Hand-over after the visit to the hospital laboratory

They want an automated liquid handling workstation for the bench: it pipettes, doses reagents and looks after plates while nobody is there. Their own computer commands it. We expect to sell 100 a year.

**Place.** The bench space is 1,600 mm long and 900 mm deep, with cupboards 1,000 mm above it. The limit is 150 kg. People pass while it runs, so nothing driven may reach beyond the fixed outline.

**Pipetting.** Eight channels, each with its own volume and depth, must serve 96-well plates (9 mm pitch) and 75 mm tubes at 18 mm pitch. Buffers run up to 900 µl, and rinsing is enough between them. Patient samples run up to 150 µl and may touch nothing that an earlier sample touched. Four channels of each sort will do. They stock 200 µl tips, which fit a cone of 4.75 mm widening by 0.07 mm per mm and need 10 N each to seat.

**Plates.** All are SBS format, 127.76 x 85.48 mm, up to 150 g filled. It must move them itself, shake four at 900 rpm, hold one at 4 to 80 °C, and filter one on the house vacuum (6 mm hose). They want room for six more within reach of all eight channels.

**Reagents.** Eight bottles on board: four of 60 mm diameter, three of 72 and one of 92, the tallest 195 mm. Any of them must fill a plate with 200 µl a well within a minute.

**Safety and cleaning.** 230 V, IEC 61010-1. A power cut mustn't drop anything into samples. Staff wipe the deck with 70% ethanol.

**Cost.** Aim for €20,000 to build. We are a sheet-metal and machining shop with one welder, and there is money for one simple forming tool.

The designer's answer:

**What the work asks of the machine**

Three demands shape everything: eight channels only 9 mm apart that move singly, a deck they can all reach, and liquids beside mains power. The loads are small: 10 N to seat a tip, and 1.5 N to carry a plate. Stiffness and room matter more than strength.

**A portal over the deck, a tower beside it**

An arm held only at the rear would leave the front of the deck free. Its beam would be a 15 x 80 mm aluminium bar, 628 mm long. If a probe brushes a well with 20 N sideways, the free end moves 20 × 628³ / (3 × 69,000 × 22,500) = 1.1 mm. Supported at both ends, the same bar moves a sixteenth of that, 0.07 mm. So the arm is a portal.

Its two 10 mm legs pass the front and rear edges of the worktable through slits and are screwed to the ends of a bridge below. Bought size 15 ball rails carry the bridge. The front slit lies outside the front rail, so liquid running through it doesn't fall on the rail. One lead screw between the rails drives the arm through 745 mm.

Pumps, bottles and most of the electronics go into a tower at the right, 230 mm wide. On the arm they would add moving mass.

**Eight depths at 9 mm pitch**

The smallest suitable geared motor is 20 mm square, so eight can't ride side by side at 9 mm. They sit on the rear leg instead, in two columns of four. Each turns a 6 mm shaft with a flat, which runs across the arm. A brass pinion slides along the shaft with its channel and lifts a stainless rack by up to 130 mm.

The pinion's hub runs in the channel's carrier, so the mesh doesn't depend on a straight shaft. At 12 N the shaft's twist costs about 0.04 mm of height: 12 × 7.2 N mm over 600 mm of 6 mm steel, at the 7.2 mm pitch radius.

The motor gives 0.15 Nm / 7.2 mm = 21 N, against the 10 N for a tip. Unpowered, its detent of 0.03 Nm holds 4.2 N, against about 1 N of rack.

All carriers are milled acetal, 9 mm thick. Each has eight pinion seats, so the first seven are one part.

**Opening the pitch**

A motor for each moving carrier would mean seven drives. Instead, equal scissor links join the carriers. The first is fixed, and an M5 screw pulls the last through 77 mm, which opens all seven gaps from 9 to 20 mm together. The price is speed: 77 / 0.8 = 96 turns.

The screw pulls 115 mm away from the last carrier's guide rod. A plain 9 mm bearing would jam there. A 45 mm brass sleeve, with friction of 0.15, jams only beyond 45 / (2 × 0.15) = 150 mm. The sleeve passes through clearance holes in its neighbours.

**Measuring the liquid**

Pistons in the head would be short of room: a glass barrel of 4.6 mm bore is 9 mm outside, the whole pitch. The syringes therefore stand in the tower and act through water-filled tubes. A 60 mm stroke gives 16.6 mm² × 60 = 997 µl. Each syringe has its own motor and valve, because volumes differ by channel. At 12,000 steps a stroke, one step is 0.08 µl.

Four channels end in fixed stainless probes, rinsed in a wash station. Four end in cones for tips. A tip comes off when its channel rises under a slotted plate: the 6 mm slot passes the 5.45 mm cone but stops the 7 mm tip.

Wetted pieces are mostly glass, PTFE, PVDF, PP, PEEK, FEP and stainless steel 316, with silicone hoses for suction and drain.

**Eight bottles behind one door**

In a row the bottles take 4 × 60 + 3 × 72 + 92 = 548 mm, and only the first would stand behind the tower's front door. A carousel brings each one to the door, and also under a single suction probe. One membrane pump then feeds eight nozzles under the gripper. The 268 mm disc is wider than the tower, so it reaches through the right wall into a bulged side cover.

**Stations on the deck**

The worktable is 6 mm aluminium plate with locating holes for plate stations. The gripper's two fingers are driven by one pinion. At 8 N each and friction of 0.2, they hold 2 × 0.2 × 8 = 3.2 N.

The shaker table runs on three cranks of 1.5 mm throw, and a brass half disc opposite the driving pin balances it. A Peltier module heats or cools the thermal block. The filter manifold seals on closed-cell foam.

**Few wires through the moving chain**

Twelve of the 24 steppers ride on the arm. Driven from the tower they would need 48 wires. A drive board on the rear leg cuts that to one four-core cable. The laboratory's computer plugs into the main board at the tower's back; the commands have still to be agreed and tested.

**Making 100 a year with one welder**

The base is screwed together from routed 12 mm end plates and sawn 25 x 50 mm bars, so it needs no welding. The tower is welded mostly from 2 mm laser-cut steel, which asks for equal bend radii and clinch nuts. The shelf's seams are welded through, because the mains parts lie under it.

The one forming tool goes to the side cover, drawn from 4 mm ABS with 3° of draft. The arm's front cover is routed from ABS plate and its hood is bent aluminium, so neither needs a tool. Carriers, manifold and gripper are milled with round inside corners. Rails, lead screws, motors, valves, the membrane pump and the power supply are bought.

**Order of assembly**

Rail beams, rails, bridge and X screw go between the end plates first, then the worktable with its modules. The legs follow, then the beam with the finished head. The eight Z shafts slide in from the rear. The tower is built aside and bolted on with four M6 screws. Floor pan, panels, hood, door, side cover and guard close the machine.

**Check against the brief**

- **Size:** met. 1,370 mm long, about 809 mm deep over switch and inlet, and 880 mm high with the loose plate holders on the tower, against 1,600 x 900 x 1,000 mm.
- **Mass:** about 130 kg by estimate without the screens, which leaves them 20 kg of the 150; to be weighed with them.
- **Fixed outline:** met. The arm's front is 44 mm behind the base's front edge, and its rear 4 mm inside the guard band.
- **Own volume and depth, 75 mm tubes:** met. The stroke is 130 mm, and the probes stop 5 mm above the deck.
- **Pitch:** 9 to 20 mm covers the 9 and 18, but smooth motion isn't shown: the links push the thin middle carriers about 25 to 27 mm off the line of their rods, and by the same rule they jam at 30, or at 26 if friction is 0.17. It must be measured, and the links moved nearer the rods if it comes close.
- **Buffers of 900 µl:** met on the four probes, 997 µl. A probe holds only 228 µl over its whole length, so larger volumes rise into the hose, which must be rinsed too.
- **Samples of 150 µl and tip force:** met for volume and force, with 200 µl tips and 21 N against 10 N. Clean contact is open: dipped over 58 mm deep in a full tube, a tip lets the sample wet its reused cone. The controller must be told the fill height; I ask the laboratory whether it can supply that.
- **Moving plates:** met by calculation, 3.2 N against 1.5 N, but missed for a collection plate inside the filter manifold. The fingers stop 5 mm above the deck, so that plate is placed by hand. Reaching it would take a new manifold, so I ask the laboratory whether placing it by hand will do.
- **Six more plates:** met. Eight of our 140 x 100 mm stations fit with clearance. Other hole patterns lie too close to the modules or tower for that station, or out of reach of the eight channels.
- **Shaking at 900 rpm:** to be tested. The acceleration is 0.0015 × 94.2² = 13.3 m/s², above 1 g, and only the nest walls hold the plates, with 0.6 to 0.7 mm of play. Friction can't hold them, so they will knock. Each nest needs springs that press the plate against one end wall and one side wall with over 0.15 × 13.3 = 2 N each, and still let the gripper in.
- **4 to 80 °C, and filtering:** to be tested. The manifold's barb takes the 6 mm hose, but a valve to switch the vacuum is still missing.
- **Eight bottles:** met. Their weight hangs on the carousel motor's shaft, which must be checked against its gearbox rating. One suction probe serves all of them, so it needs flushing between reagents.
- **Plate filled in a minute:** to be tested. It takes 19.2 ml. The pump is rated at 5 ml/s, and even a quarter of that needs 15 s plus eleven moves between columns. At the three leftmost stations the nozzles don't reach the outer columns, so plates are filled elsewhere.
- **Power cut:** met for the channels, missed for a full plate in the gripper. The grip motor's detent leaves 0.03 Nm / 7.2 mm / 2 = 2.1 N a finger, which holds only 0.8 N of the 1.5 N. Springs must press the fingers shut with 7 N each, which holds 2 × 0.2 × (7 − 2.1) = 2 N even if the detent pulls against them; the motor's 10.4 N a finger leaves 3.4 N for friction and for the springs' rise as the fingers open, to be tested. Where they hook on, clear of the racks, the motor and the hoses, has still to be worked out. The gripper's lift and the suction probe rely on their motors' detent through steep screws, to be tested. Lowered, the nozzles lie 15 mm below the bottles' floor, so reagent can siphon on through the stopped pump. A valve that closes without power must go in before them.
- **IEC 61010-1:** missed at the open deck, the rest to be tested. A spill on the shelf leaves at its front edge, above the mains switch. The switch is therefore a splash-proof type, IP65, with a rubber seal between its flange and the panel. The carousel motor's hole in the shelf still needs a seal too. The deck is open to hands, and although 25 mm remains between arm and tower wall, only about 17 mm remains at the rear guard screws. A plate in the gripper stands out beyond the arm and would hit the tower in the last 10 mm of travel, so with a plate gripped the controller ends the travel 15 mm early, which leaves 5 mm. After a power cut the arm finds its zero at a sensor within those 15 mm, so a plate still in the gripper must first be taken out by hand. Clear screens as high as the arm must close the deck at the front, left and rear, with a lock that opens only when the drives are off. They add cost and weight. How the front one opens for loading, and how its lock cuts the drives, has still to be worked out. The thermal block reaches 80 °C and a plate hides its top, so a hot-surface mark lies on the worktable at its right.
- **Ethanol wiping:** to be tested on paint, ABS and the hot-surface mark.
- **€20,000:** not costed; quotes and shop hours must settle it before release. The single forming tool, the shared carrier and the bought rails serve it. So does leaving out liquid-level sensing: probes are taught by eye on a pyramid, and an underfilled well goes unnoticed. Whether the laboratory can work so is open.

The model below doesn't yet show the finger and nest springs, the vacuum and nozzle valves, the carousel motor's seal or the locked screens. I won't release it for building until all are in, the cost is known and the collection plate, fill heights and underfilled wells are settled with the laboratory.

design.py (build123d, millimetres) builds the pieces and their assembly, and ends with product, the parts list, where each made piece names the folder of its shop programs. Its other words: bodies: what moves as one, the first standing still; joins: how the copies of a body hold; joints: a tree, each at 0 in the pose drawn; stops: copies that meet at the end of a range; loops: pins that close a linkage; couples: gears, screws, belts and cables; order: each copy with the way it comes from, and how far; show: about six seconds of the product at work; yearly: how many are made in a year; spec: the ratings, loads, sizes and flows of such a product. Part 1 of 5:

FILE: design.py
"""Eight-channel liquid handling workstation: a portal arm over a worktable, beside a tower with pumps and bottles."""
from collections import namedtuple
from math import acos, atan2, cos, degrees, pi, radians, sin, sqrt, tan

from build123d import *


X, Y, Z = Vector(1, 0, 0), Vector(0, 1, 0), Vector(0, 0, 1)
SIDES = (-1, 1)
SKIN, WALL = 1.5, 2                          # sheet of the covers, and of the tower

# Base. x = 0 is the tower's left face, y = 0 the middle of the depth.
HALF, BASE_L, END_T = 400, 1060, 12
FRAME_Z, DECK_Z, DECK_T = 44, 210, 6
FLOOR_Z, UNDER_Z = FRAME_Z - SKIN, DECK_Z - DECK_T
DECK_Y, PAN_Y = (-332, 292), 373
FRONT_SLOPE = [(-346, UNDER_Z + SKIN), (-365, UNDER_Z + SKIN), (-HALF, FLOOR_Z), (-PAN_Y - 1, FLOOR_Z)]
REAR_SLOPE = [(PAN_Y + 1, FLOOR_Z), (HALF, FLOOR_Z), (346, 198), (326, 198)]
BEAM_L, BEAM_W, BEAM_H, BEAM_Y = BASE_L - 2 * END_T, 25, 50, (-305, 265)
RAIL_Z, MID_Y = FRAME_Z + BEAM_H, sum(BEAM_Y) / 2
RAIL_W, RAIL_H, RUNNER_L, RUNNER_W, RUNNER_H, RUNNER_HOLES = 15, 10, 42, 32, 16, (20, 25)  # size 15 miniature ball rail
X_RAIL_L, X_RAIL_X, X_SCREW_Z, X_STOP, BUFFER = 940, -490, 80, -961, 10
SLOT_PINS, PIN_D = (108, 84), 6              # locating holes of one plate slot
SLOT_ROWS = [-254 + 104 * k for k in range(5)]
SLOTS = ([(-789, y) for y in SLOT_ROWS[:3]] + [(-647, y) for y in SLOT_ROWS] + [(-492, y) for y in SLOT_ROWS[2:]]
         + [(x, -236) for x in (-346, -204)] + [(x, 206) for x in (-346, -204)] + [(-68, y) for y in SLOT_ROWS[3:]])
DUCT = (320, 66)                             # y, z where cables and tubes pass from the tower into the base
DRAIN_Z = 158                                # vacuum and waste hoses leave at the left end

# Tower, side cover and guard
TOWER_W, TOWER_H, BACK_Y = 230, 810, HALF - SKIN
SHELF_Z, HEADER_Z, UPSTAND_Z, FLANGE = 215, 709, 104, 22
DOOR_X, DOOR_RETURN, DOOR_GAP = 5, 19, 1
PIVOT = (25, -HALF + 9)
DOOR_H = HEADER_Z - SHELF_Z - 2 * DOOR_GAP
DOOR_SWING = 180 - 2 * degrees(atan2(PIVOT[1] + HALF, PIVOT[0] - WALL))
TOWER_BOLTS = [(y, z) for y in (-240, 200) for z in (70, 180)]
HATCH_Y, HATCH_Z = 332, (240, 770)           # service opening behind the side cover
SWITCH_AT, SWITCH_CUT = (114, -HALF, 134), (48, 22)
INLET_AT, INLET_CUT = (165, BACK_Y, 68), (28, 32)
COVER_Z, COVER_Y, COVER_X = (217, 530, 797), (353, 382, 347), (45, 76, 45)  # heights; half depth and bulge at each
COVER_T, COVER_DRAFT, COVER_R = 3.4, 3, 7
SKIRT_TOP, SKIRT_FOOT = (45, 350), (80, 394)  # reach and half depth
GUARD_L, GUARD_Z, GUARD_H, GUARD_T, GUARD_Y, TAB_L = 998, 518, 80, 6, 398, 28
POST, POST_Y = (25, 100), -28

# Arm, about its middle
ARM_X, LEG_W, LEG_T, LEG_Y = -118, 174, 10, (-334, 294)  # LEG_Y: the inner faces
SPAN, BRIDGE_Z, BRIDGE_T = LEG_Y[1] - LEG_Y[0], RAIL_Z + RUNNER_H, 12
LEG_BACK, BRIDGE_W = LEG_Y[1] + LEG_T, LEG_W + 10  # the bridge meets its buffers with 25 left for fingers at tower and post
HOOD_Z, SHOULDER_Z, ARCH_SLOPE, ARCH_R, SHOULDER_R, HOOD_END = 420, 737, 36, 135, 4, 388
WINDOW_W, WINDOW_Z, FASCIA_T = 50, (245, 410), 12
RECESS_W, RECESS_Z, RECESS_T = 102, (716, 728), 3

# Pipetting head, about the first channel at the foot of its carrier
CHANNELS, PITCH, WIDE_PITCH, STROKE = 8, 9, 20, 130
HEAD_X, HEAD_Y, HEAD_Z = -20, 50, 426
SPREAD = (CHANNELS - 1) * (WIDE_PITCH - PITCH)
MODULE, TEETH, BACKLASH = 0.8, 18, 0.08
TOOTH, PINION_R = pi * MODULE, MODULE * TEETH / 2
RACK_W, RACK_T, PLAY = 8, 6, 0.1
MESH = RACK_W / 2 - MODULE + PINION_R        # middle of a rack to the axis of its pinion
CARRIER_W, CARRIER_H, CHEEK_T, WEB = 44, 132, 8, 2.2
RACK_L, SHAFT_Z, SHAFT_D, SHAFT_FLAT = CARRIER_H + STROKE, 28, 6, 2.5
RACK_GAPS, JAW_GAPS = range(-3, 83), range(-4, 9)
SHAFTS = [(MESH * (-1) ** k, SHAFT_Z + 9 * TOOTH * (k // 2)) for k in range(CHANNELS)]
MOTOR_STUB, MOTOR_FLANGE, PINION_END = 19, 5, 4.3
PINION_HUB = [(9.9, 0, WEB + PLAY), (9.08, WEB + PLAY, PINION_END)]  # runs in the carrier; takes the collar
SHAFT_END = LEG_BACK - MOTOR_STUB
RODS, SPREAD_SCREW, Y_SCREW, Y_BUFFER = [(10, 122), (-13, 9), (13, 9)], (-8.5, 122), (-35, 160), (20, 10)
CHEEK_Y = (-PITCH / 2, (CHANNELS - 1) * WIDE_PITCH + PITCH / 2)  # inner faces
SADDLE_X, MAST_X, FRAME_H = (-35, -27), (30, 38), 136
BOOM_T, BOOM_H, BOOM_Z, Y_RAIL_L, Y_RUNNERS = 15, 80, 66, 600, (25, 115)
BOOM_X = SADDLE_X[0] - RUNNER_H
LINK, LINK_W, LINK_T, LINK_Z = 12, 7, 2, 62  # LINK: pivot to knee
PIN_STEM, SLEEVE_D, SLEEVE_BORE = 3.05, 10.08, 8.05
KNEE = sqrt(LINK ** 2 - (PITCH / 2) ** 2)

# Gripper, about the underside of its body
GRIP_AT, GRIP_BODY, JAW_OPEN, JAW_TRAVEL, JAW_H, JAW_STOP = (80, 45, -37), (40, 80, 26), 52, 12, 18, 26
FINGER_T, FINGER_DROP, DISPENSER_L, DISPENSER_H, JAW_PINION_H, JAW_BORE = 2, 44, 88, 16, JAW_H - 1, (3.95, 1.5)
MAST_Y, MAST_H, LIFT_Y, LIFT_RUNNER_Z, LIFT_PLATE_T = (25, 98), 214, 74, 180, 10
SLIDE_X = (MAST_X[1] + RUNNER_H, GRIP_AT[0] - GRIP_BODY[0] / 2)

# Syringe bank, about the foot of its motor bar; 4.6 bore x 60 stroke = 997 microlitres
BANK_AT, BANK_PITCH, BANK_L, BANK_W, BAR_T, PANEL_T = (8, 150, 430), 36, 300, 72, 8, 6
GUIDE_X, SPINDLE_X, SYRINGE_X, VALVE_PORT = 10, 26, 46, 7
SYRINGE_BORE, BARREL_D, SYRINGE_STROKE, SLIDER_H = 4.6, 9, 60, 20
GUIDE_BAR_Z = BAR_T + SLIDER_H + SYRINGE_STROKE
BARREL_Z, BLOCK_Z, BLOCK_H, PISTON_H = (98, 172), 178, 20, 10
SUPPLY_X, SUPPLY_Z = SYRINGE_X - VALVE_PORT, BLOCK_H / 2 + 2
FEED_AT = (BANK_AT[0] + SUPPLY_X, BACK_Y, BANK_AT[2] + BLOCK_Z + SUPPLY_Z)  # system liquid comes in

# Carousel and suction probe
ROTOR_AT, ROTOR_D, HUB_H, DISC_T, PILLAR_H = (138, -228, SHELF_Z), 268, 30, 3, 60
BOTTLES = {250: (60, 125, 28), 500: (72, 165, 28), 1000: (92, 195, 50)}  # diameter, height, mouth
POCKETS = [(1000, 88, 90), *[(500 if k % 2 else 250, 98, 270 + 43 * (k - 3)) for k in range(7)]]  # size, radius, angle
DIP_AT, DIP, DIP_ARM_H, DIP_T = (WALL, ROTOR_AT[1], 452), 200, 24, 3
DIP_H = DIP + DIP_ARM_H + 2 * DIP_T + 2 * BUFFER
DIP_PROBE, DIP_ROD, DIP_SCREW, DIP_BUFFER = (45, 0), (24, 0), (32, 32), (22, -17)
PUMP_AT, PUMP_IN, PUMP_OUT = (150, 20, SHELF_Z), (-10, 0, 56), (10, 0, 56)

# Modules of the worktable, each about its middle on the table's face, but the chute about the middle of its right end
PLATE, NEST, NEST_DEPTH, LEAD_IN, GRIP_GAP = (127.76, 85.48), (128.4, 86.2), 5, 1, 64  # SBS plate and SBS nest
CHUTE_AT, CHUTE_W, CHUTE_H, CHUTE_L, COMB_L, RAMP_H = (-826, 134), 100, 122, 139, 49, 58
WASH_AT, WASH, WASH_ROWS = (-794, 132), (35, 90, 98), 6
PYRAMID_AT, PYRAMID_W, PYRAMID_H, PYRAMID_TIP = (-750, 114), 35, 78, 15
MANIFOLD_AT, TUB, TUB_Z, COLLAR, COLLAR_SLOPE, SEAL_T, THROAT = (-495, -235), (146, 104), (-66, 5), (164, 122, 22), 10, 3, (112, 72)
SEAT_Z = 14                                  # floor of the filter plate's nest in the manifold top
SHAKER_AT, SHAKER, SHAKER_Z, SHAKER_NESTS = (-267, -74), (284, 196), (4, 25), (140, 96)
ORBIT, CRANK_Z, CRANKS = 1.5, 12, [(0, 42), (-110, -55), (110, -55)]  # the first crank drives
THERMAL_AT, THERMAL, INSULATOR_T, THERMAL_H, SINK = (-350, 95), (144, 102), 10, 26, (100, 56, 30)
THERMAL_WINDOW, PELTIER_W, PELTIER_T, PAD_T = (46, (-44, 44)), 40, 4, 1.5
STATION, LOW_HOLDER, HIGH_HOLDER, ADAPTER = (140, 100, 9), (144, 102, 32), (142, 100, 55), (168, 110, 70)
STATION_PIN, STATION_STEM = 4, 4.06

# Boards and cable ways
DRIVE_BOARD, MAIN_BOARD, BOARD_T, BOARD_INSET, SPACER_H = (156, 120), (170, 90), 1.6, 5, 6
MAIN_AT, HOST_PORT = (BACK_Y - 1.5 - MAIN_BOARD[0] / 2, 735), 20
SHELF_HOLES, COILS = [(45, 124), (50, 225), (22, 356), (58, 330)], ("A", "B", "C", "D")
DECK_DUCT = (MID_Y + 60, DRAIN_Z + 20)       # y, z where the wires of the worktable pass into the tower
CHAIN_X, CHAIN_END_Y, EAR_H = -58, 58, 196    # the head's chain rolls on the boom and ends on a plate over the front cheek
TIE_H, POST_H, CHAIN_WALL, TONGUE = 4, 50, 1.6, (7, 19)

BOND = 0.02                                  # play of a bearing's seat and journal, for retaining compound
SEAT_608, SEAT_625 = 22 + BOND, 16 + BOND
PORT_D, PORT_PITCH, PORT_DEPTH = 6.35, 0.907, 8  # 1/4-28 flat-bottom fluid port
TUBE_D, TUBE_BORE = 1.6, 0.9
COARSE = {2: 0.4, 2.5: 0.45, 3: 0.5, 4: 0.7, 5: 0.8, 6: 1}
CLEAR = {2: 2.4, 2.5: 2.9, 3: 3.4, 4: 4.5, 5: 5.5, 6: 6.6}
CAP_HEAD = {2: 3.8, 2.5: 4.5, 3: 5.5, 4: 7, 5: 8.5, 6: 10}
CLINCH = {3: (4.2, 6.3, 1.5), 4: (5.4, 7.9, 2), 6: (8.7, 11, 4)}  # hole in the sheet, body, its height
NEMA = {8: (20, 16, 15), 11: (28, 23, 22), 17: (42, 31, 22), 23: (57, 47.14, 38.1)}  # width, screw square, pilot

ARM = Pos(ARM_X, 0, 0)
HEAD = ARM * Pos(HEAD_X, HEAD_Y, HEAD_Z)
GRIP = HEAD * Pos(GRIP_AT)
BANK, ROTOR, DIPPER, PUMP = Pos(BANK_AT), Pos(ROTOR_AT), Pos(DIP_AT), Pos(PUMP_AT)
CHUTE, WASHER, MANIFOLD, SHAKE, HEATER = (Pos(*at, DECK_Z) for at in (CHUTE_AT, WASH_AT, MANIFOLD_AT, SHAKER_AT, THERMAL_AT))
LANES = [HEAD * Pos(0, PITCH * k, 0) for k in range(CHANNELS)]

ALU, SHEET_ALU, PROFILE, STEEL = "aluminium 6061-T6", "aluminium 5052-H32", "aluminium 6063-T6", "steel DC01"
SS303, SS304, SS316, BRASS, POM = "stainless steel 303", "stainless steel 304", "stainless steel 316", "brass C360", "acetal (POM)"
GREY, WHITE, BLUE, BLACK, BRIGHT, INOX, TAN = "#96948f paint", "#dde1e6 paint", "#14286e paint", "black plastic", "aluminium", "stainless steel", "#c4b08c plastic"


# ---------------------------------------------------------------- features, used inside BuildPart

CUT = Mode.SUBTRACT


def row(count, pitch):
    return [pitch * (k - (count - 1) / 2) for k in range(count)]


def corners(a, b, z=0):
    return [(i * a / 2, j * b / 2, z) for i in SIDES for j in SIDES]


def ends(size):
    """A size is a width about zero, or a pair (from, to)."""
    return size if isinstance(size, tuple) else (-size / 2, size / 2)


def facing(at, way):
    """The place whose z axis points that way."""
    return Plane(at, x_dir=Y if abs(way.X) > 0.9 else X, z_dir=way).location


def prism(axis, outline, span, mode=Mode.ADD):
    """Extrudes corners (u, v) or (u, v, radius) along an axis; u and v are the other two axes, in order."""
    lo, hi = ends(span)
    plane = Plane.YZ.offset(lo) if axis == X else Plane.XZ.offset(-lo) if axis == Y else Plane.XY.offset(lo)
    with BuildSketch(plane) as sketch:
        Polygon(*[c[:2] for c in outline], align=None)
        for c in outline:
            if c[2:] and c[2]:
                fillet(sketch.vertices().sort_by_distance((*c[:2], 0))[0], c[2])
    extrude(sketch.sketch, hi - lo, dir=axis, mode=mode)


def block(x, y, z, r=0, axis=Z, mode=Mode.ADD):
    u, v, span = (y, z, x) if axis == X else (x, z, y) if axis == Y else (x, y, z)
    (u0, u1), (v0, v1) = ends(u), ends(v)
    prism(axis, [(u0, v0, r), (u1, v0, r), (u1, v1, r), (u0, v1, r)], span, mode)


def pocket(x, y, z, r=0, axis=Z):
    block(x, y, z, r, axis, CUT)


def about(middle, width):
    return (middle - width / 2, middle + width / 2)


def boss(d, places, way, length, mode=Mode.ADD):
    with Locations(*[facing(at, way) for at in places]):
        Cylinder(d / 2, length, align=(Align.CENTER, Align.CENTER, Align.MIN), mode=mode)


def bore(d, places, way, depth):
    boss(d, places, way, depth, CUT)


def turned(*lengths, hole=0):
    """Revolves lengths (diameter, from, to) or cones (diameter, from, to, end diameter) about z."""
    outline = [point for d, z0, z1, *end in lengths for point in ((d / 2, z0), ((end or [d])[0] / 2, z1))]
    with BuildSketch(Plane.XZ) as sketch:
        Polygon(*dict.fromkeys([(hole / 2, outline[0][1]), *outline, (hole / 2, outline[-1][1])]), align=None)
    revolve(sketch.sketch, Axis.Z)


def inner_face(line, t):
    """The corners of a line, moved t to its left."""
    ways = [(Vector(b[:2]) - Vector(a[:2])).normalized() for a, b in zip(line, line[1:])]
    lefts = [Z.cross(w) for w in (ways[0], *ways, ways[-1])]
    return [tuple(Vector(c[:2]) + (m + n) * (t / (1 + m.dot(n))))[:2] for c, m, n in zip(line, lefts, lefts[1:])]


def folded(axis, line, t, span):
    """Bent sheet. The line is its outer face and turns left; the inner radius is t unless a corner gives it."""
    radii = [0, *[c[2] if c[2:] else t for c in line[1:-1]], 0]
    outer = [(*c[:2], r and r + t) for c, r in zip(line, radii)]
    prism(axis, outer + [(*c, r) for c, r in zip(inner_face(line, t), radii)][::-1], span)


def nest(top, at=(0, 0), depth=NEST_DEPTH, gap=GRIP_GAP):
    """SBS nest with a lead-in, relieved corners, and its long sides open to the gripper."""
    x, y = at
    pocket(about(x, NEST[0]), about(y, NEST[1]), (top - depth, top))
    with BuildSketch(Plane((x, y, top))) as mouth:
        Rectangle(NEST[0] + 2 * LEAD_IN, NEST[1] + 2 * LEAD_IN)
    extrude(mouth.sketch, -LEAD_IN, taper=45, mode=CUT)
    bore(8, [(x + u, y + v, top) for u, v, _ in corners(NEST[0] - 2, NEST[1] - 2)], -Z, depth)
    if gap:
        pocket(about(x, gap), about(y, NEST[1] + 30), (top - depth, top))


def gear(span):
    """Involute teeth of 20 degrees about z, one tooth on x."""
    base, root, tip = PINION_R * cos(radians(20)), PINION_R - 1.25 * MODULE, PINION_R + MODULE
    involute = lambda r: tan(acos(min(base / r, 1))) - acos(min(base / r, 1))
    half = lambda r: (TOOTH / 2 - BACKLASH) / (2 * PINION_R) + involute(PINION_R) - involute(r)
    point = lambda k, side, r: Vector(r, 0).rotate(Axis.Z, 360 * k / TEETH + side * degrees(half(r)))
    with BuildSketch(Plane.XY.offset(span[0])) as sketch:
        with BuildLine():
            for k in range(TEETH):
                for side in SIDES:
                    Line(point(k, side, root), point(k, side, base))
                    ThreePointArc(*[point(k, side, r) for r in (base, (base + tip) / 2, tip)])
                Line(point(k, -1, tip), point(k, 1, tip))
                Line(point(k, 1, root), point(k + 1, -1, root))
        make_face()
    extrude(sketch.sketch, span[1] - span[0], dir=Z)


def rack_outline(length, zero, gaps, side=1):
    """A bar along v with tooth gaps in one flank, counted from the gap at zero."""
    depth, slope, edge = 2.25 * MODULE, tan(radians(20)), RACK_W / 2
    mouth = TOOTH / 4 + MODULE * slope
    gap = [(edge, -mouth), (edge - depth, depth * slope - mouth), (edge - depth, mouth - depth * slope), (edge, mouth)]
    flank = [(u, zero + k * TOOTH + v) for k in gaps for u, v in gap]
    return [(side * u, v) for u, v in [(-edge, length[0]), (edge, length[0]), *flank, (edge, length[1]), (-edge, length[1])]]


def arch(bottom, inside=False):
    """The arm's arched outline: outside the hood, or inside it."""
    half = LEG_W / 2 + SKIN
    line = [(half, bottom), (half, SHOULDER_Z), (0, SHOULDER_Z + half * tan(radians(ARCH_SLOPE))), (-half, SHOULDER_Z), (-half, bottom)]
    return [(*c, r) for c, r in zip(inner_face(line, SKIN) if inside else line, (0, SHOULDER_R, ARCH_R, SHOULDER_R, 0))]


# ---------------------------------------------------------------- parts list, threads and screws

PIECES, PLACES, SCREWS = {}, {}, {}
Screws = namedtuple("Screws", "size d length places through into sink nut")
SCREW_KINDS = {"Cap": "ISO4762", "Button": "ISO7380", "Countersunk": "ISO10642", "Set": "ISO4026"}


def listed(places, entry):
    def enter(make):
        name = make.__name__[5:].replace("_", " ").capitalize()
        PIECES[name], PLACES[name] = entry if "bought" in entry else {"folder": make.__name__[5:], **entry}, list(places)
        make.places = PLACES[name]
        return make
    return enter


def made(material, finish, *places, **more):
    """Enters a made piece in the parts list, with the place of each copy."""
    return listed(places, {"material": material, "finish": finish, **more})


def bought(what, finish, *places, **more):
    return listed(places, {"bought": what, "finish": finish, **more})


def thread(d, at, way, length, male=False, pitch=None):
    return {"male": male, "d": d, "pitch": pitch or COARSE[d], "from": list(Vector(at)), "to": list(Vector(at) + way * length)}


def port(at, way):
    return thread(PORT_D, at, way, PORT_DEPTH - 1.5, pitch=PORT_PITCH)


def screws(name, size, frames, heads, way, through, into, sink=0, nut=0):
    """A set of screws: in each frame their heads bear at these points and their shanks point that way. nut: from the head to a clinch nut."""
    d, length = map(float, size.split(" M")[1].split("x"))
    frames = PLACES[frames] if isinstance(frames, str) else frames if isinstance(frames, list) else [frames]
    SCREWS[name] = Screws(size, d, length, [f * facing(at, -way) for f in frames for at in heads], through.split(", "), into, sink, nut)


def screws_in(name, part):
    """Each screw that enters a piece, in the piece's own frame: (set, head, way)."""
    box, found = part.bounding_box(), {}
    for s in (s for s in SCREWS.values() if name in (*s.through, s.into)):
        for plane in (Plane(place.inverse() * at) for place in PLACES[name] for at in s.places):
            head, tip = plane.origin, plane.origin - plane.z_dir * s.length
            if all(min(a, b) < hi - 0.1 and max(a, b) > lo + 0.1 for a, b, lo, hi in zip(head, tip, box.min, box.max)):
                found[tuple(round(v, 2) for v in (*head, *tip))] = (s, head, -plane.z_dir)
    return list(found.values())


def screw_holes(p, name):
    """Clearance holes, counterbores, countersinks and tapped holes of a piece. A bought unit lists its tapped holes."""
    box, tools = p.part.bounding_box(), []
    drill = lambda d, at, way, depth: tools.append(Solid.make_cylinder(d / 2, depth, Plane(facing(at, way))))
    for s, head, way in screws_in(name, p.part):
        pitch, far = COARSE[s.d], max((box.min - head).dot(way), (box.max - head).dot(way))
        if name != s.into:
            drill(CLEAR[s.d], head, way, s.length)
            if s.sink and name == s.through[0]:
                drill(round(2 * CAP_HEAD[s.d] + 1.4) / 2, head, -way, s.sink)
            if s.size.startswith("Countersunk") and name == s.through[0]:
                tools.append(Solid.make_cone(1.12 * s.d + 0.1, s.d / 2, 0.62 * s.d + 0.1, Plane(facing(head + way * -0.1, way))))
        elif s.nut:
            drill(CLINCH[s.d][0], head, way, s.nut)
        elif s.size.startswith("Set"):
            drill(s.d, head - way * s.sink, way, s.sink + s.length + 1.5)
        elif "bought" in PIECES[name]:
            grip = min((at - head).dot(way) for at, _ in p.part.find_intersection_points(Axis(head, way)))
            drill(s.d, head, way, s.length + 1)
            PIECES[name].setdefault("threads", []).append(thread(s.d, head + way * grip, way, s.length + 1 - grip))
        elif far < s.length + 5 * pitch + 2.5:
            drill(s.d, head, way, far)
        else:
            drill(s.d, head, way, s.length + 2 * pitch)
            drill(s.d - pitch, head, way, s.length + 5 * pitch)
    for t in (t for t in PIECES[name].get("threads", []) if not t["male"] and "folder" in PIECES[name]):
        at, run = Vector(t["from"]), Vector(t["to"]) - Vector(t["from"])
        drill(t["d"], at, run.normalized(), run.length)
        drill(5.5 if t["d"] == PORT_D else t["d"] - t["pitch"], at, run.normalized(), PORT_DEPTH if t["d"] == PORT_D else run.length + 3 * t["pitch"])
    add(tools, mode=CUT)


O = [(0, 0, 0)]
NIPPLE = [(5, -PORT_DEPTH, -6), (PORT_D, -6, 0), (5, 0, 1.5)]  # 1/4-28 fitting: its nose seals on the port's floor
NIPPLE_THREAD = [thread(PORT_D, (0, 0, 0), -Z, 6, True, PORT_PITCH)]
STUD, STUD_THREAD = [(3, 0, 1.5), (4, 1.5, 6)], [thread(4, (0, 0, 1.5), Z, 4.5, True)]


# ---------------------------------------------------------------- base

MIDDLE = Pos(-BASE_L / 2, 0, 0)


def end_plate():
    front, rear = inner_face(FRONT_SLOPE, SKIN), inner_face(REAR_SLOPE, SKIN)
    prism(X, [*[(*c, 4) for c in front[1:3] + rear[1:3]], (rear[3][0] - 2, rear[3][1], 8), (DECK_Y[1] + 10, UNDER_Z, 8)], (0, END_T))


@made(ALU, GREY, Pos(-BASE_L, 0, 0))
def make_left_end():
    with BuildPart() as p:
        end_plate()
        bore(SEAT_608, [(END_T, MID_Y, X_SCREW_Z)], -X, 7)
        bore(18, [(END_T, MID_Y, X_SCREW_Z)], -X, 9)
        bore(14, [(0, at[1], DRAIN_Z) for at in (MANIFOLD_AT, WASH_AT)], X, END_T)
        screw_holes(p, "Left end")
    return p.part


@made(ALU, GREY, Pos(-END_T, 0, 0))
def make_right_end():
    with BuildPart() as p:
        end_plate()
        bore(38.5, [(0, MID_Y, X_SCREW_Z)], X, END_T)
        bore(30, [(0, *DUCT), (0, *DECK_DUCT)], X, END_T)
        screw_holes(p, "Right end")
    return p.part


@made(PROFILE, BRIGHT, *[MIDDLE * Pos(0, y, FRAME_Z) for y in BEAM_Y])
def make_rail_beam():
    with BuildPart() as p:
        block(BEAM_L, BEAM_W, (0, BEAM_H))
        screw_holes(p, "Rail beam")
    return p.part


@made(PROFILE, BRIGHT, *[MIDDLE * Pos(0, y, UNDER_Z - BEAM_H) for y in BEAM_Y])
def make_table_beam():
    with BuildPart() as p:
        block(BEAM_L, BEAM_W, (0, BEAM_H))
        screw_holes(p, "Table beam")
    return p.part


@made(STEEL, GREY, MIDDLE * Pos(0, 0, FLOOR_Z))
def make_floor_pan():
    with BuildPart() as p:
        block(BASE_L, 2 * PAN_Y, (0, SKIN), 3)
        for x in row(8, 14):  # air for the thermal unit
            pocket(about(THERMAL_AT[0] + BASE_L / 2 + x, 6), about(THERMAL_AT[1], 100), (0, SKIN), 2.5)
        screw_holes(p, "Floor pan")
    return p.part


@made(STEEL, GREY, MIDDLE)
def make_front_panel():
    with BuildPart() as p:
        folded(X, FRONT_SLOPE, SKIN, BASE_L)
        screw_holes(p, "Front panel")
    return p.part


@made(STEEL, GREY, MIDDLE)
def make_rear_panel():
    with BuildPart() as p:
        folded(X, REAR_SLOPE, SKIN, BASE_L)
        screw_holes(p, "Rear panel")
    return p.part


INDEX_AT = (SHAKER_AT[0] + CRANKS[0][0], SHAKER_AT[1] + CRANKS[0][1] + 34)  # under the edge of the shaker's half disc


@made(ALU, BRIGHT, Pos(0, 0, DECK_Z), threads=[thread(8, (*INDEX_AT, 0), -Z, DECK_T, pitch=0.75)])
def make_worktable():
    with BuildPart() as p:
        through = (-DECK_T, 0)
        block((4 - BASE_L, -1), DECK_Y, through, 3)
        bore(PIN_D, [(x + u, y + v, 0) for x, y in SLOTS for u, v, _ in corners(*SLOT_PINS)], -Z, DECK_T)
        pocket(about(MANIFOLD_AT[0], TUB[0] + 1), about(MANIFOLD_AT[1], TUB[1] + 1), through, 8.5)
        pocket(about(THERMAL_AT[0], THERMAL_WINDOW[0]), tuple(THERMAL_AT[1] + v for v in THERMAL_WINDOW[1]), through, 6.5)
        drive, *idle = [(SHAKER_AT[0] + x, SHAKER_AT[1] + y, 0) for x, y in CRANKS]
        bore(22.5, [drive], -Z, DECK_T)
        bore(SEAT_625, idle, -Z, 5)
        bore(13, [*idle, (WASH_AT[0] - WASH_ROWS, WASH_AT[1], 0)], -Z, DECK_T)
        screw_holes(p, "Worktable")
    return p.part


@made(PROFILE, BRIGHT, *[Pos(X_STOP, y, RAIL_Z) for y in BEAM_Y])
def make_stop_block():
    with BuildPart() as p:
        block((-32, 0), BEAM_W, (0, 30))
        screw_holes(p, "Stop block")
    return p.part


# ---------------------------------------------------------------- guard: flat bars, TIG welded

@made(PROFILE, BLUE, *[Pos(0, s * (GUARD_Y - GUARD_T / 2), GUARD_Z) for s in SIDES])
def make_guard_rail():
    with BuildPart() as p:
        block((-GUARD_L, 0), GUARD_T, (0, GUARD_H))
    return p.part


@made(PROFILE, BLUE, Pos(-GUARD_L, 0, GUARD_Z))
def make_guard_end():
    with BuildPart() as p:
        block((0, GUARD_T), 2 * (GUARD_Y - GUARD_T), (0, GUARD_H))
        screw_holes(p, "Guard end")
    return p.part


@made(PROFILE, BLUE, *[Pos(0, s * (GUARD_Y - GUARD_T - TAB_L / 2), GUARD_Z) for s in SIDES])
def make_guard_tab():
    with BuildPart() as p:
        block((-GUARD_T, 0), TAB_L, (0, GUARD_H))
        screw_holes(p, "Guard tab")
    return p.part


@made(PROFILE, WHITE, Pos(-GUARD_L, POST_Y, DECK_Z))
def make_guard_post():
    with BuildPart() as p:
        block((0, POST[0]), POST[1], (0, GUARD_Z - DECK_Z), 2)
        screw_holes(p, "Guard post")
    return p.part


@made(SHEET_ALU, WHITE, Pos(-GUARD_L, POST_Y, GUARD_Z))
def make_post_strap():
    with BuildPart() as p:
        block((-3, 0), 80, 100, 5, X)
        screw_holes(p, "Post strap")
    return p.part


# ---------------------------------------------------------------- tower: two walls and three strips, stitch welded

INSIDE_W = TOWER_W - 2 * WALL
TOWER = Pos(TOWER_W / 2, 0, 0)
CATCH = Pos(TOWER_W - WALL, -HALF + SKIN + 3, 470)


@made(STEEL, GREY, Pos())
def make_left_wall():
    with BuildPart() as p:
        block((0, WALL), 2 * HALF, (FLOOR_Z, TOWER_H), 2 * WALL, X)
        pocket((0, WALL), about(MID_Y, 60), about(X_SCREW_Z, 60), 3, X)
        bore(34, [(0, *DUCT), (0, *DECK_DUCT)], X, WALL)
        bore(CLINCH[3][0], [at.position for at in PLACES["Standoff"]], X, WALL)
        screw_holes(p, "Left wall")
    return p.part


@made(STEEL, GREY, Pos(TOWER_W - WALL, 0, 0))
def make_right_wall():
    with BuildPart() as p:
        block((0, WALL), 2 * HALF, (FLOOR_Z, TOWER_H), 2 * WALL, X)
        pocket((0, WALL), 2 * HATCH_Y, HATCH_Z, 10, X)
        bore(CAP_HEAD[3] + 0.6, [at.position - X * TOWER_W for at in SCREWS["cover pegs"].places], X, WALL)
        pocket((0, WALL), about(-HALF, 2 * DOOR_RETURN + 3), (SHELF_Z, HEADER_Z), 1, X)
    return p.part


@made(STEEL, GREY, TOWER)
def make_roof():
    with BuildPart() as p:
        folded(X, [(BACK_Y, TOWER_H - FLANGE), (BACK_Y, TOWER_H), (-HALF, TOWER_H), (-HALF, HEADER_Z), (FLANGE - HALF, HEADER_Z)], WALL, INSIDE_W)
        screw_holes(p, "Roof")
    return p.part


@made(STEEL, GREY, TOWER)
def make_tower_floor():
    with BuildPart() as p:
        folded(X, [(-HALF, SHELF_Z - WALL), (-HALF, FLOOR_Z), (BACK_Y, FLOOR_Z), (BACK_Y, UPSTAND_Z)], WALL, INSIDE_W)
        for (x, y, z), (w, h) in ((SWITCH_AT, SWITCH_CUT), (INLET_AT, INLET_CUT)):
            pocket(about(x - TOWER_W / 2, w), about(y, 2 * WALL), about(z, h), 1, Y)
        for y in row(12, 14):  # air comes in and a leak runs out
            pocket((-95, -50), about(190 + y, 3.5), about(FLOOR_Z, 2 * WALL), 1.5)
        bore(4, [(TOWER.inverse() * at).position for at in PLACES["Earth stud"]], Z, WALL)
        screw_holes(p, "Tower floor")
    return p.part


@made(STEEL, GREY, TOWER * Pos(0, 0, SHELF_Z))
def make_shelf():  # its seams are welded through, to keep spills off the mains below
    with BuildPart() as p:
        folded(X, [(BACK_Y, -FLANGE), (BACK_Y, 0), (-HALF, 0)], WALL, INSIDE_W)
        bore(22.5, [(ROTOR_AT[0] - TOWER_W / 2, ROTOR_AT[1], 0)], -Z, WALL)
        bore(30, [(x - TOWER_W / 2, y, 0) for x, y in SHELF_HOLES], -Z, WALL)
        screw_holes(p, "Shelf")
    return p.part


@made(STEEL, GREY, TOWER * Pos(0, BACK_Y, 0))
def make_back_panel():
    with BuildPart() as p:
        block(INSIDE_W - 1, (0, SKIN), (UPSTAND_Z - 16, TOWER_H - 2), 2, Y)
        for z in (160, 640):
            for x in row(10, 14):
                pocket(about(x, 5), (0, SKIN), about(z, 40), 2, Y)
        pocket(about(WALL + SPACER_H + BOARD_T + 5.5 - TOWER_W / 2, 15), (0, SKIN), about(MAIN_AT[1] + HOST_PORT, 17), 1, Y)
        bore(10, [(FEED_AT[0] - TOWER_W / 2, 0, FEED_AT[2])], Y, SKIN)
        screw_holes(p, "Back panel")
    return p.part


@made(STEEL, GREY, Pos(TOWER_W, 0, FLOOR_Z))
def make_skirt():
    with BuildPart() as form:
        (x0, y0), (x1, y1), top = SKIRT_FOOT, SKIRT_TOP, SHELF_Z - FLOOR_Z
        prism(X, [(-y0, 0.5), (y0, 0.5), (y1, top), (-y1, top)], (0, x0))
        prism(Y, [(0, 0.5), (x0, 0.5), (x1, top), (0, top)], 2 * y0, Mode.INTERSECT)
        fillet([e for e in form.edges() if e.center().X > x1 and 1 < e.center().Z < top - 1], 2 * SKIN)
    with BuildPart() as p:
        for face in form.faces():
            if abs(face.normal_at().Z) < 0.9 and face.center().X > 1:
                thicken(face, -SKIN)
    return p.part


@made(STEEL, GREY, Pos(0, -HALF, SHELF_Z + DOOR_GAP))
def make_door():
    with BuildPart() as p:
        folded(X, [(DOOR_RETURN, DOOR_H), (0, DOOR_H), (0, 0), (DOOR_RETURN, 0)], SKIN, (DOOR_X, TOWER_W - 3 * SKIN))
        folded(Z, [(TOWER_W / 2, 0), (TOWER_W, 0), (TOWER_W, 10)], SKIN, (3 * SKIN, DOOR_H - 3 * SKIN))  # fingers hook behind this lip
        bore(5.4, [(PIVOT[0], PIVOT[1] + HALF, 0)], Z, DOOR_H)
    return p.part


@made(STEEL, GREY, CATCH, threads=[thread(8, (-18, 0, 14), Y, WALL, pitch=0.75)])
def make_catch_bracket():
    with BuildPart() as p:
        folded(Z, [(-32, 0), (0, 0), (0, 45)], WALL, 56)
        screw_holes(p, "Catch bracket")
    return p.part


def cover_form(inset, past=0):
    """The side cover's bulging shape, so far under its outer face and so far past its rim."""
    lean, (z0, _, z1) = tan(radians(COVER_DRAFT)), COVER_Z
    with BuildPart() as p:
        with BuildSketch(Plane.XZ):
            with BuildLine():
                crown = ThreePointArc(*[(x - inset, z) for x, z in zip(COVER_X, COVER_Z)])
                Polyline(crown @ 1, (-10, z1), (-10, z0), crown @ 0)
            make_face()
        extrude(amount=HALF, both=True)
        prism(Y, [(x, z0 + inset + x * lean) for x in (-past, 90)] + [(x, z1 - inset - x * lean) for x in (90, -past)], 2 * HALF, Mode.INTERSECT)
        for s in SIDES:
            with BuildSketch(Plane((-past, s * past * lean, 0), x_dir=Y, z_dir=X)):
                with BuildLine():
                    flank = ThreePointArc(*[(s * (y - inset), z) for y, z in zip(COVER_Y, COVER_Z)])
                    Polyline(flank @ 1, (s * 2 * HALF, z1), (s * 2 * HALF, z0), flank @ 0)
                make_face()
            extrude(amount=90, dir=(1, -s * lean, 0), mode=CUT)
        fillet([e for e in p.edges() if e.center().X > 1], COVER_R - inset)
    return p.part


@made("ABS", "#dde1e6 plastic", Pos(TOWER_W + 0.5, 0, 0))
def make_side_cover():
    outside, inside = cover_form(0), cover_form(COVER_T)
    with BuildPart() as p:
        add(outside)
        add(inside, mode=CUT)
    return p.part


COVER_BLOCKS = [Pos(TOWER_W, s * 260, z) * Rot(turn, 0, 0) for z, turn in ((COVER_Z[0] + COVER_T, 0), (COVER_Z[2] - COVER_T, 180)) for s in SIDES]


@made("ABS", "#dde1e6 plastic", *COVER_BLOCKS)
def make_magnet_block():
    with BuildPart() as p:
        prism(Y, [(0, 0), (20, 20 * tan(radians(COVER_DRAFT))), (20, 20), (0, 20)], 30)
        bore(12.1, [(0, 0, 10)], X, 3)
        screw_holes(p, "Magnet block")
    return p.part


# ---------------------------------------------------------------- modules of the worktable

def over_ramp():
    prism(Y, [(-CHUTE_L, 4), (-COMB_L, RAMP_H, 2), (-COMB_L, CHUTE_H), (-CHUTE_L, CHUTE_H)], CHUTE_W, CUT)


@made(SS304, INOX, CHUTE)
def make_chute_side():
    with BuildPart() as p:
        block((-CHUTE_L, 0), (CHUTE_W / 2 - SKIN, CHUTE_W / 2), (0, CHUTE_H - 3 * SKIN))
        over_ramp()
    return p.part


@made(SS304, INOX, CHUTE)
def make_tip_stripper():
    with BuildPart() as p:
        half, relief = CHUTE_W / 2, 3 * SKIN
        folded(Z, [(-CHUTE_L, -half), (0, -half), (0, half - SKIN)], SKIN, (0, CHUTE_H - relief))
        over_ramp()
        folded(Y, [(0, RAMP_H), (0, CHUTE_H), (4 - COMB_L, CHUTE_H)], SKIN, CHUTE_W - 2 * relief)
        for y in row(CHANNELS // 2, WIDE_PITCH):  # an adapter passes, the collar of its tip doesn't
            flank = [(-COMB_L, 7, 0), (12 - COMB_L, 3, 0), (-10, 3, 2.5)]
            prism(Z, [(x, y + s * v, r) for s in SIDES for x, v, r in flank[::-s]], about(CHUTE_H, 2 * SKIN), CUT)
        screw_holes(p, "Tip stripper")
    return p.part


@made(SS304, INOX, CHUTE)
def make_tip_slide():
    with BuildPart() as p:
        folded(Y, [(-SKIN, 40), (-SKIN, 72), (2 - CHUTE_L, SKIN)], SKIN, CHUTE_W - 4 * SKIN)
    return p.part


@made(SS304, INOX, *[CHUTE * Pos(-30, s * (CHUTE_W / 2 - SKIN), 0) * Rot(0, 0, 90 + 90 * s) for s in SIDES])
def make_chute_foot():
    with BuildPart() as p:
        block(40, (0, 20), (0, 4))
        screw_holes(p, "Chute foot")
    return p.part


@made("PP", BLACK, WASHER, threads=[port((-WASH_ROWS, 0, 0), Z)])
def make_wash_station():
    with BuildPart() as p:
        w, l, h = WASH
        block(w, l, (0, h), 3)
        pocket(w - 10, l - 10, (h - 2, h), 4.5)
        pocket((5 - w / 2, 0), l - 10, (h - 20, h), 4.5)
        bore(5, [(WASH_ROWS, y, h) for y in row(CHANNELS, PITCH)], -Z, 45)  # pitch 9: the cups spill into the trough
        bore(5.5, [(-WASH_ROWS, 0, 0)], Z, h)
        screw_holes(p, "Wash station")
    return p.part


@made(ALU, "#8d8a7e paint", Pos(*PYRAMID_AT, DECK_Z))
def make_calibration_pyramid():  # the probes are taught on its tip by eye: they have no capacitive sensing
    with BuildPart() as p:
        block(PYRAMID_W, PYRAMID_W, (0, PYRAMID_H))
        chamfer(p.edges().group_by(Axis.Z)[-1], PYRAMID_TIP)
        prism(Y, [(-13, -1), (13, -1), (0, 58, 3.5)], (-PYRAMID_W / 2, 6 - PYRAMID_W / 2), CUT)
        screw_holes(p, "Calibration pyramid")
    return p.part


@made("PP", "#e4e2da plastic", MANIFOLD, threads=[port((-TUB[0] / 2, 0, DRAIN_Z - DECK_Z), X)])
def make_manifold_tub():
    with BuildPart() as p:
        block(*TUB, TUB_Z, 8)
        block(TUB[0] + 26, TUB[1], (-DECK_T - 8, -DECK_T), 8)
        pocket(PLATE[0] + 4, PLATE[1] + 4, (-44, TUB_Z[1]), 6.5)  # a collection plate stands on the ledge
        pocket(40, PLATE[1] + 4, (-50, 0), 6.5)  # air passes under its skirt
        pocket(*THROAT, (TUB_Z[0] + 10, 0), 9)
        bore(4, [(-TUB[0] / 2, 0, DRAIN_Z - DECK_Z)], X, 20)
        screw_holes(p, "Manifold tub")
    return p.part


@made(ALU, "black paint", MANIFOLD)
def make_manifold_top():
    with BuildPart() as p:
        l, w, h = COLLAR
        block(l, w, (1, h - COLLAR_SLOPE))
        extrude(p.faces().sort_by(Axis.Z)[-1], COLLAR_SLOPE, taper=30)
        pocket(TUB[0] + 0.6, TUB[1] + 0.6, (0, TUB_Z[1] + SEAL_T), 8.3)
        nest(h, depth=h - SEAT_Z, gap=0)
        pocket(*THROAT, (0, h), 9)
    return p.part


@made("foam", "black rubber", MANIFOLD * Pos(0, 0, TUB_Z[1]))
def make_tub_seal():  # closed-cell rubber; the vacuum squeezes it by a third, until the top stands on the table
    with BuildPart() as p:
        block(*TUB, (0, SEAL_T), 8)
        pocket(TUB[0] - 14, TUB[1] - 14, (0, SEAL_T), 6)
    return p.part


@made("foam", "black rubber", MANIFOLD * Pos(0, 0, SEAT_Z))
def make_plate_seal():
    with BuildPart() as p:
        block(*PLATE, (0, SEAL_T), 3)
        pocket(*THROAT, (0, SEAL_T), 9)
    return p.part


@made(ALU, BRIGHT, MANIFOLD * Pos(0, 0, SEAT_Z + SEAL_T))
def make_manifold_lid():
    with BuildPart() as p:
        block(*PLATE, (0, 6), 3)  # outline of an SBS plate
        for s in SIDES:           # fingers pinch the rib between two hollows
            pocket(30, about(s * 12, 18), (2, 6), 7)
    return p.part


@made("PVDF", "white plastic", MANIFOLD * facing((-TUB[0] / 2, 0, DRAIN_Z - DECK_Z), -X), WASHER * facing((-WASH_ROWS, 0, 0), -Z), threads=NIPPLE_THREAD)
def make_hose_barb():  # for hose of 6 bore
    with BuildPart() as p:
        turned(*NIPPLE, (10, 1.5, 8), (6, 8, 14), (7.2, 14, 14.5), (7.2, 14.5, 19, 5.6), hole=3.5)
    return p.part


@made(ALU, BRIGHT, SHAKE * Pos(ORBIT, 0, 0))
def make_shaker_table():
    with BuildPart() as p:
        block(*SHAKER, SHAKER_Z, 5)
        for x, y, _ in corners(*SHAKER_NESTS):
            nest(SHAKER_Z[1], (x, y))
        seats = [(*at, 0) for at in CRANKS]
        bore(98, seats[:1], Z, CRANK_Z)
        bore(20, seats[1:], Z, CRANK_Z)
        bore(SEAT_625, seats, Z, CRANK_Z + 5)
        bore(12, seats, Z, CRANK_Z + 6)
    return p.part


@made(BRASS, "brass", SHAKE * Pos(*CRANKS[0], 0))
def make_drive_crank():  # its half disc balances the table
    with BuildPart() as p:
        boss(90, [(0, 0, 3)], Z, CRANK_Z - 4)
        prism(Z, [(0, 50), (0, 9, 5), (9, 9, 4), (9, -9, 4), (0, -9, 5), (0, -50), (50, -50), (50, 50)], (0, CRANK_Z), CUT)
        boss(8, [(ORBIT, 0, CRANK_Z - 1)], Z, 1)
        boss(5 - BOND, [(ORBIT, 0, CRANK_Z)], Z, 5)
        bore(5, O, Z, CRANK_Z - 3)
        screw_holes(p, "Drive crank")
    return p.part


@made(BRASS, "brass", *[SHAKE * Pos(*at, 0) for at in CRANKS[1:]])
def make_idle_crank():
    with BuildPart() as p:
        turned((5 - BOND, -5, 0), (8, 0, 1), (14, 1, CRANK_Z - 1))
        boss(8, [(ORBIT, 0, CRANK_Z - 1)], Z, 1)
        boss(5 - BOND, [(ORBIT, 0, CRANK_Z)], Z, 5)
    return p.part


@made(POM, BLACK, HEATER)
def make_insulator():
    with BuildPart() as p:
        block(THERMAL[0] + 4, THERMAL[1] + 4, (0, INSULATOR_T), 6)
        pocket(*THERMAL_WINDOW, (0, INSULATOR_T), 6.5)
        screw_holes(p, "Insulator")
    return p.part


@made(ALU, BRIGHT, HEATER)
def make_thermal_block():
    with BuildPart() as p:
        block(*THERMAL, (INSULATOR_T, THERMAL_H), 4)
        block(PELTIER_W, PELTIER_W, (PELTIER_T + PAD_T - DECK_T, INSULATOR_T), 2)  # this foot presses the gap pad on the Peltier module
        nest(THERMAL_H)
        screw_holes(p, "Thermal block")
    return p.part


@made(PROFILE, BRIGHT, HEATER * Pos(0, 0, -DECK_T))
def make_heat_sink():
    with BuildPart() as p:
        block(SINK[0], SINK[1], (-SINK[2], 0))
        for y in row(5, 9.4):
            pocket(SINK[0], about(y, 6.4), (-SINK[2] - 5, -9), 2, X)
        screw_holes(p, "Heat sink")
    return p.part


# Loose pieces, as they lie on the tower

STATION_AT = Pos(TOWER_W / 2, -312, TOWER_H + STATION_PIN)


@made(ALU, BRIGHT, STATION_AT)
def make_plate_station():
    with BuildPart() as p:
        block(*STATION[:2], (0, STATION[2]), 3)
        nest(STATION[2], depth=3)
        bore(4, corners(*SLOT_PINS), Z, 4.5)
    return p.part


@made(SS303, INOX, *[STATION_AT * Pos(at) for at in corners(*SLOT_PINS)])
def make_station_pin():
    with BuildPart() as p:
        turned((4.5, -STATION_PIN, 1 - STATION_PIN, PIN_D - PLAY), (PIN_D - PLAY, 1 - STATION_PIN, 0), (STATION_STEM, 0, 3), (STATION_STEM, 3, 3.5, 3.6))  # the stem is knurled
    return p.part


def holder(size, foot=0):
    block(*size[:2], (foot, size[2]), 2)
    nest(size[2])
    pocket(*THROAT, (0, size[2]), 11)


@made(ALU, BRIGHT, Pos(107, -204, TOWER_H))
def make_low_holder():
    with BuildPart() as p:
        holder(LOW_HOLDER)
    return p.part


@made(ALU, BRIGHT, Pos(112, -94, TOWER_H))
def make_high_holder():
    with BuildPart() as p:
        block(*PLATE, (0, 18), 3)  # foot of an SBS plate
        holder(HIGH_HOLDER, 18)
    return p.part


@made(ALU, BRIGHT, Pos(121, 40, TOWER_H))
def make_channelling_adapter():
    with BuildPart() as p:
        block(ADAPTER[0] - 3, ADAPTER[1], (0, ADAPTER[2] - 12), 2)
        holder(ADAPTER, ADAPTER[2] - 12)
    return p.part


# ---------------------------------------------------------------- arm

FRONT_LEG, REAR_LEG = (ARM * Pos(0, y, 0) for y in LEG_Y)
BOOM = ARM * Pos(HEAD_X + BOOM_X, MID_Y, HEAD_Z + BOOM_Z)
NUT_BLOCK = ARM * Pos(0, MID_Y, X_SCREW_Z)


def on_leg(at, y=0):
    """Where a line of the head meets a leg."""
    return (HEAD_X + at[0], y, HEAD_Z + at[1])


@made(ALU, BRIGHT, ARM * Pos(0, MID_Y, BRIDGE_Z))
def make_bridge():
    with BuildPart() as p:
        block(BRIDGE_W, SPAN, (0, BRIDGE_T))
        for s in SIDES:
            pocket(100, about(s * 145, 190), (0, BRIDGE_T), 20)
        screw_holes(p, "Bridge")
    return p.part


@made(ALU, BRIGHT, NUT_BLOCK)
def make_nut_block():
    with BuildPart() as p:
        block((-20, 0), 50, (-20, BRIDGE_Z - X_SCREW_Z))
        bore(18.5, O, -X, 20)
        screw_holes(p, "Nut block")
    return p.part


@made(ALU, BRIGHT, FRONT_LEG)
def make_front_leg():
    with BuildPart() as p:
        prism(Y, arch(BRIDGE_Z, True), (-LEG_T, 0))
        pocket(WINDOW_W, (-LEG_T, 0), WINDOW_Z, 3.5, Y)
        bore(SEAT_625, [on_leg(Y_SCREW)], -Y, 5)
        bore(13, [on_leg(Y_SCREW)], -Y, LEG_T)
        screw_holes(p, "Front leg")
    return p.part


@made(ALU, BRIGHT, REAR_LEG)
def make_rear_leg():
    with BuildPart() as p:
        prism(Y, arch(BRIDGE_Z, True), (0, LEG_T))
        bore(15.2, [on_leg(at) for at in SHAFTS], Y, LEG_T)
        bore(22.5, [on_leg(Y_SCREW)], Y, LEG_T)
        pocket((-LEG_W, HEAD_X + CHAIN_X + 9), (0, LEG_T), about(HEAD_Z + BOOM_Z + BOOM_H / 2 + 9, 18), 7, Y)  # the loom passes here
        x, _, z = on_leg(SPREAD_SCREW)  # the spacing motor enters here
        pocket(about(x, 25), (0, LEG_T), about(z, 25), 3, Y)
        screw_holes(p, "Rear leg")
    return p.part


@made("ABS", "#dde1e6 plastic", FRONT_LEG * Pos(0, -LEG_T - FASCIA_T, 0))
def make_fascia():
    with BuildPart() as p:
        prism(Y, [(x, z, r and r + SKIN) for x, z, r in arch(DECK_Z + 1)], (0, FASCIA_T))
        with BuildSketch(Plane.XZ):
            with BuildLine():
                brow = ThreePointArc((RECESS_W / 2, RECESS_Z[0]), (0, RECESS_Z[1]), (-RECESS_W / 2, RECESS_Z[0]))
                Polyline(brow @ 1, (-RECESS_W / 2, DECK_Z), (RECESS_W / 2, DECK_Z), brow @ 0)
            make_face()
            fillet(vertices().group_by(Axis.Y)[-1], 3.5)
        extrude(amount=RECESS_T, dir=Y, mode=CUT)
        pocket(WINDOW_W, (0, FASCIA_T), WINDOW_Z, 3.5, Y)
        screw_holes(p, "Fascia")
    return p.part


@made(SHEET_ALU, WHITE, ARM)
def make_hood():
    with BuildPart() as p:
        folded(Y, arch(HOOD_Z), SKIN, (LEG_Y[0] - LEG_T, HOOD_END))
        screw_holes(p, "Hood")
    return p.part


@made(STEEL, WHITE, ARM * Pos(0, HOOD_END, 0))
def make_motor_cover():
    with BuildPart() as p:
        half, reach, top = LEG_W / 2, LEG_BACK + 1 - HOOD_END, SHOULDER_Z - 8
        folded(Z, [(half, reach), (half, 0), (-half, 0), (-half, reach)], SKIN, (DECK_Z + 1, top))
        gable = half - 3 * SKIN
        prism(Y, [(gable, top), (gable, SHOULDER_Z, 2), (0, SHOULDER_Z + gable * tan(radians(ARCH_SLOPE)), ARCH_R - 5), (-gable, SHOULDER_Z, 2), (-gable, top)], (-SKIN, 0))
        for x in row(8, 14):
            pocket(about(x, 5), (-SKIN, 0), about(650, 40), 2, Y)
        screw_holes(p, "Motor cover")
    return p.part


@made(PROFILE, BRIGHT, BOOM)
def make_boom():
    with BuildPart() as p:
        block((-BOOM_T, 0), SPAN, BOOM_H)
        screw_holes(p, "Boom")
    return p.part


@made(POM, BLACK, FRONT_LEG * Pos(HEAD_X, 0, HEAD_Z))
def make_shaft_bearing():
    with BuildPart() as p:
        block(52, (0, 6), (20, 104), 4, Y)
        bore(SHAFT_D + PLAY, [(x, 0, z) for x, z in SHAFTS], Y, 6)
        screw_holes(p, "Shaft bearing")
    return p.part


# ---------------------------------------------------------------- pipetting head

COUPLINGS = [ARM * facing(on_leg(at, SHAFT_END), Y) for at in SHAFTS]
PINIONS = [lane * facing((x, 0, z), Y) for lane, (x, z) in zip(LANES, SHAFTS)]
SHAFT_L = SHAFT_END - LEG_Y[0] - 0.5


def flatted(d, flat, span, mode=Mode.ADD):
    """The D section of a drive shaft, along z."""
    with BuildSketch(Plane.XY.offset(span[0])) as sketch:
        Circle(d / 2)
        with Locations((flat, 0)):
            Rectangle(d, d, align=(Align.MIN, Align.CENTER), mode=CUT)
    extrude(sketch.sketch, span[1] - span[0], mode=mode)


@made(SS303, INOX, *COUPLINGS)
def make_drive_shaft():
    with BuildPart() as p:
        flatted(SHAFT_D, SHAFT_FLAT, (-SHAFT_L, 0))
    return p.part


@made(SS303, INOX, *COUPLINGS)
def make_coupling():
    with BuildPart() as p:
        turned((12, -8, 8), hole=4)
        bore(SHAFT_D, O, -Z, 8)
        screw_holes(p, "Coupling")
    return p.part


@made(BRASS, "brass", *PINIONS)
def make_pinion():
    with BuildPart() as p:
        gear((-PINION_END, 0))
        turned(*PINION_HUB)
        flatted(SHAFT_D + PLAY, SHAFT_FLAT + PLAY / 2, (-PINION_END, PINION_END), CUT)
    return p.part


@made(BRASS, "brass", *PINIONS)
def make_pinion_collar():
    with BuildPart() as p:
        turned((11.2, WEB + PLAY, PINION_END), hole=9)
    return p.part


def carrier(*rod_holes):
    """Slots from both faces make a closed guide for the rack; any of the eight seats takes the pinion."""
    face, side = PITCH / 2, (RACK_T + PLAY) / 2
    block(CARRIER_W, PITCH, (0, CARRIER_H), 2, Y)
    pocket(RACK_W + PLAY, (-face, side), (12, CARRIER_H - 12), 3.2, Y)
    for z in (0, CARRIER_H):
        pocket(RACK_W + PLAY, (-side, face), about(z, 40), 3.2, Y)
    bore(17, [(x, 0, z) for x, z in SHAFTS], -Y, face)
    bore(10, [(x, 0, z) for x, z in SHAFTS], Y, face)
    bore(11.5, [(x, WEB, z) for x, z in SHAFTS], Y, face)
    for d, (x, z) in zip(rod_holes, RODS):
        bore(d, [(x, -face, z)], Y, PITCH)
    bore(3, [(CARRIER_W / 2, 0, LINK_Z)], -X, 8)


SPREAD_AT = (SPREAD_SCREW[0], -PITCH / 2, SPREAD_SCREW[1])
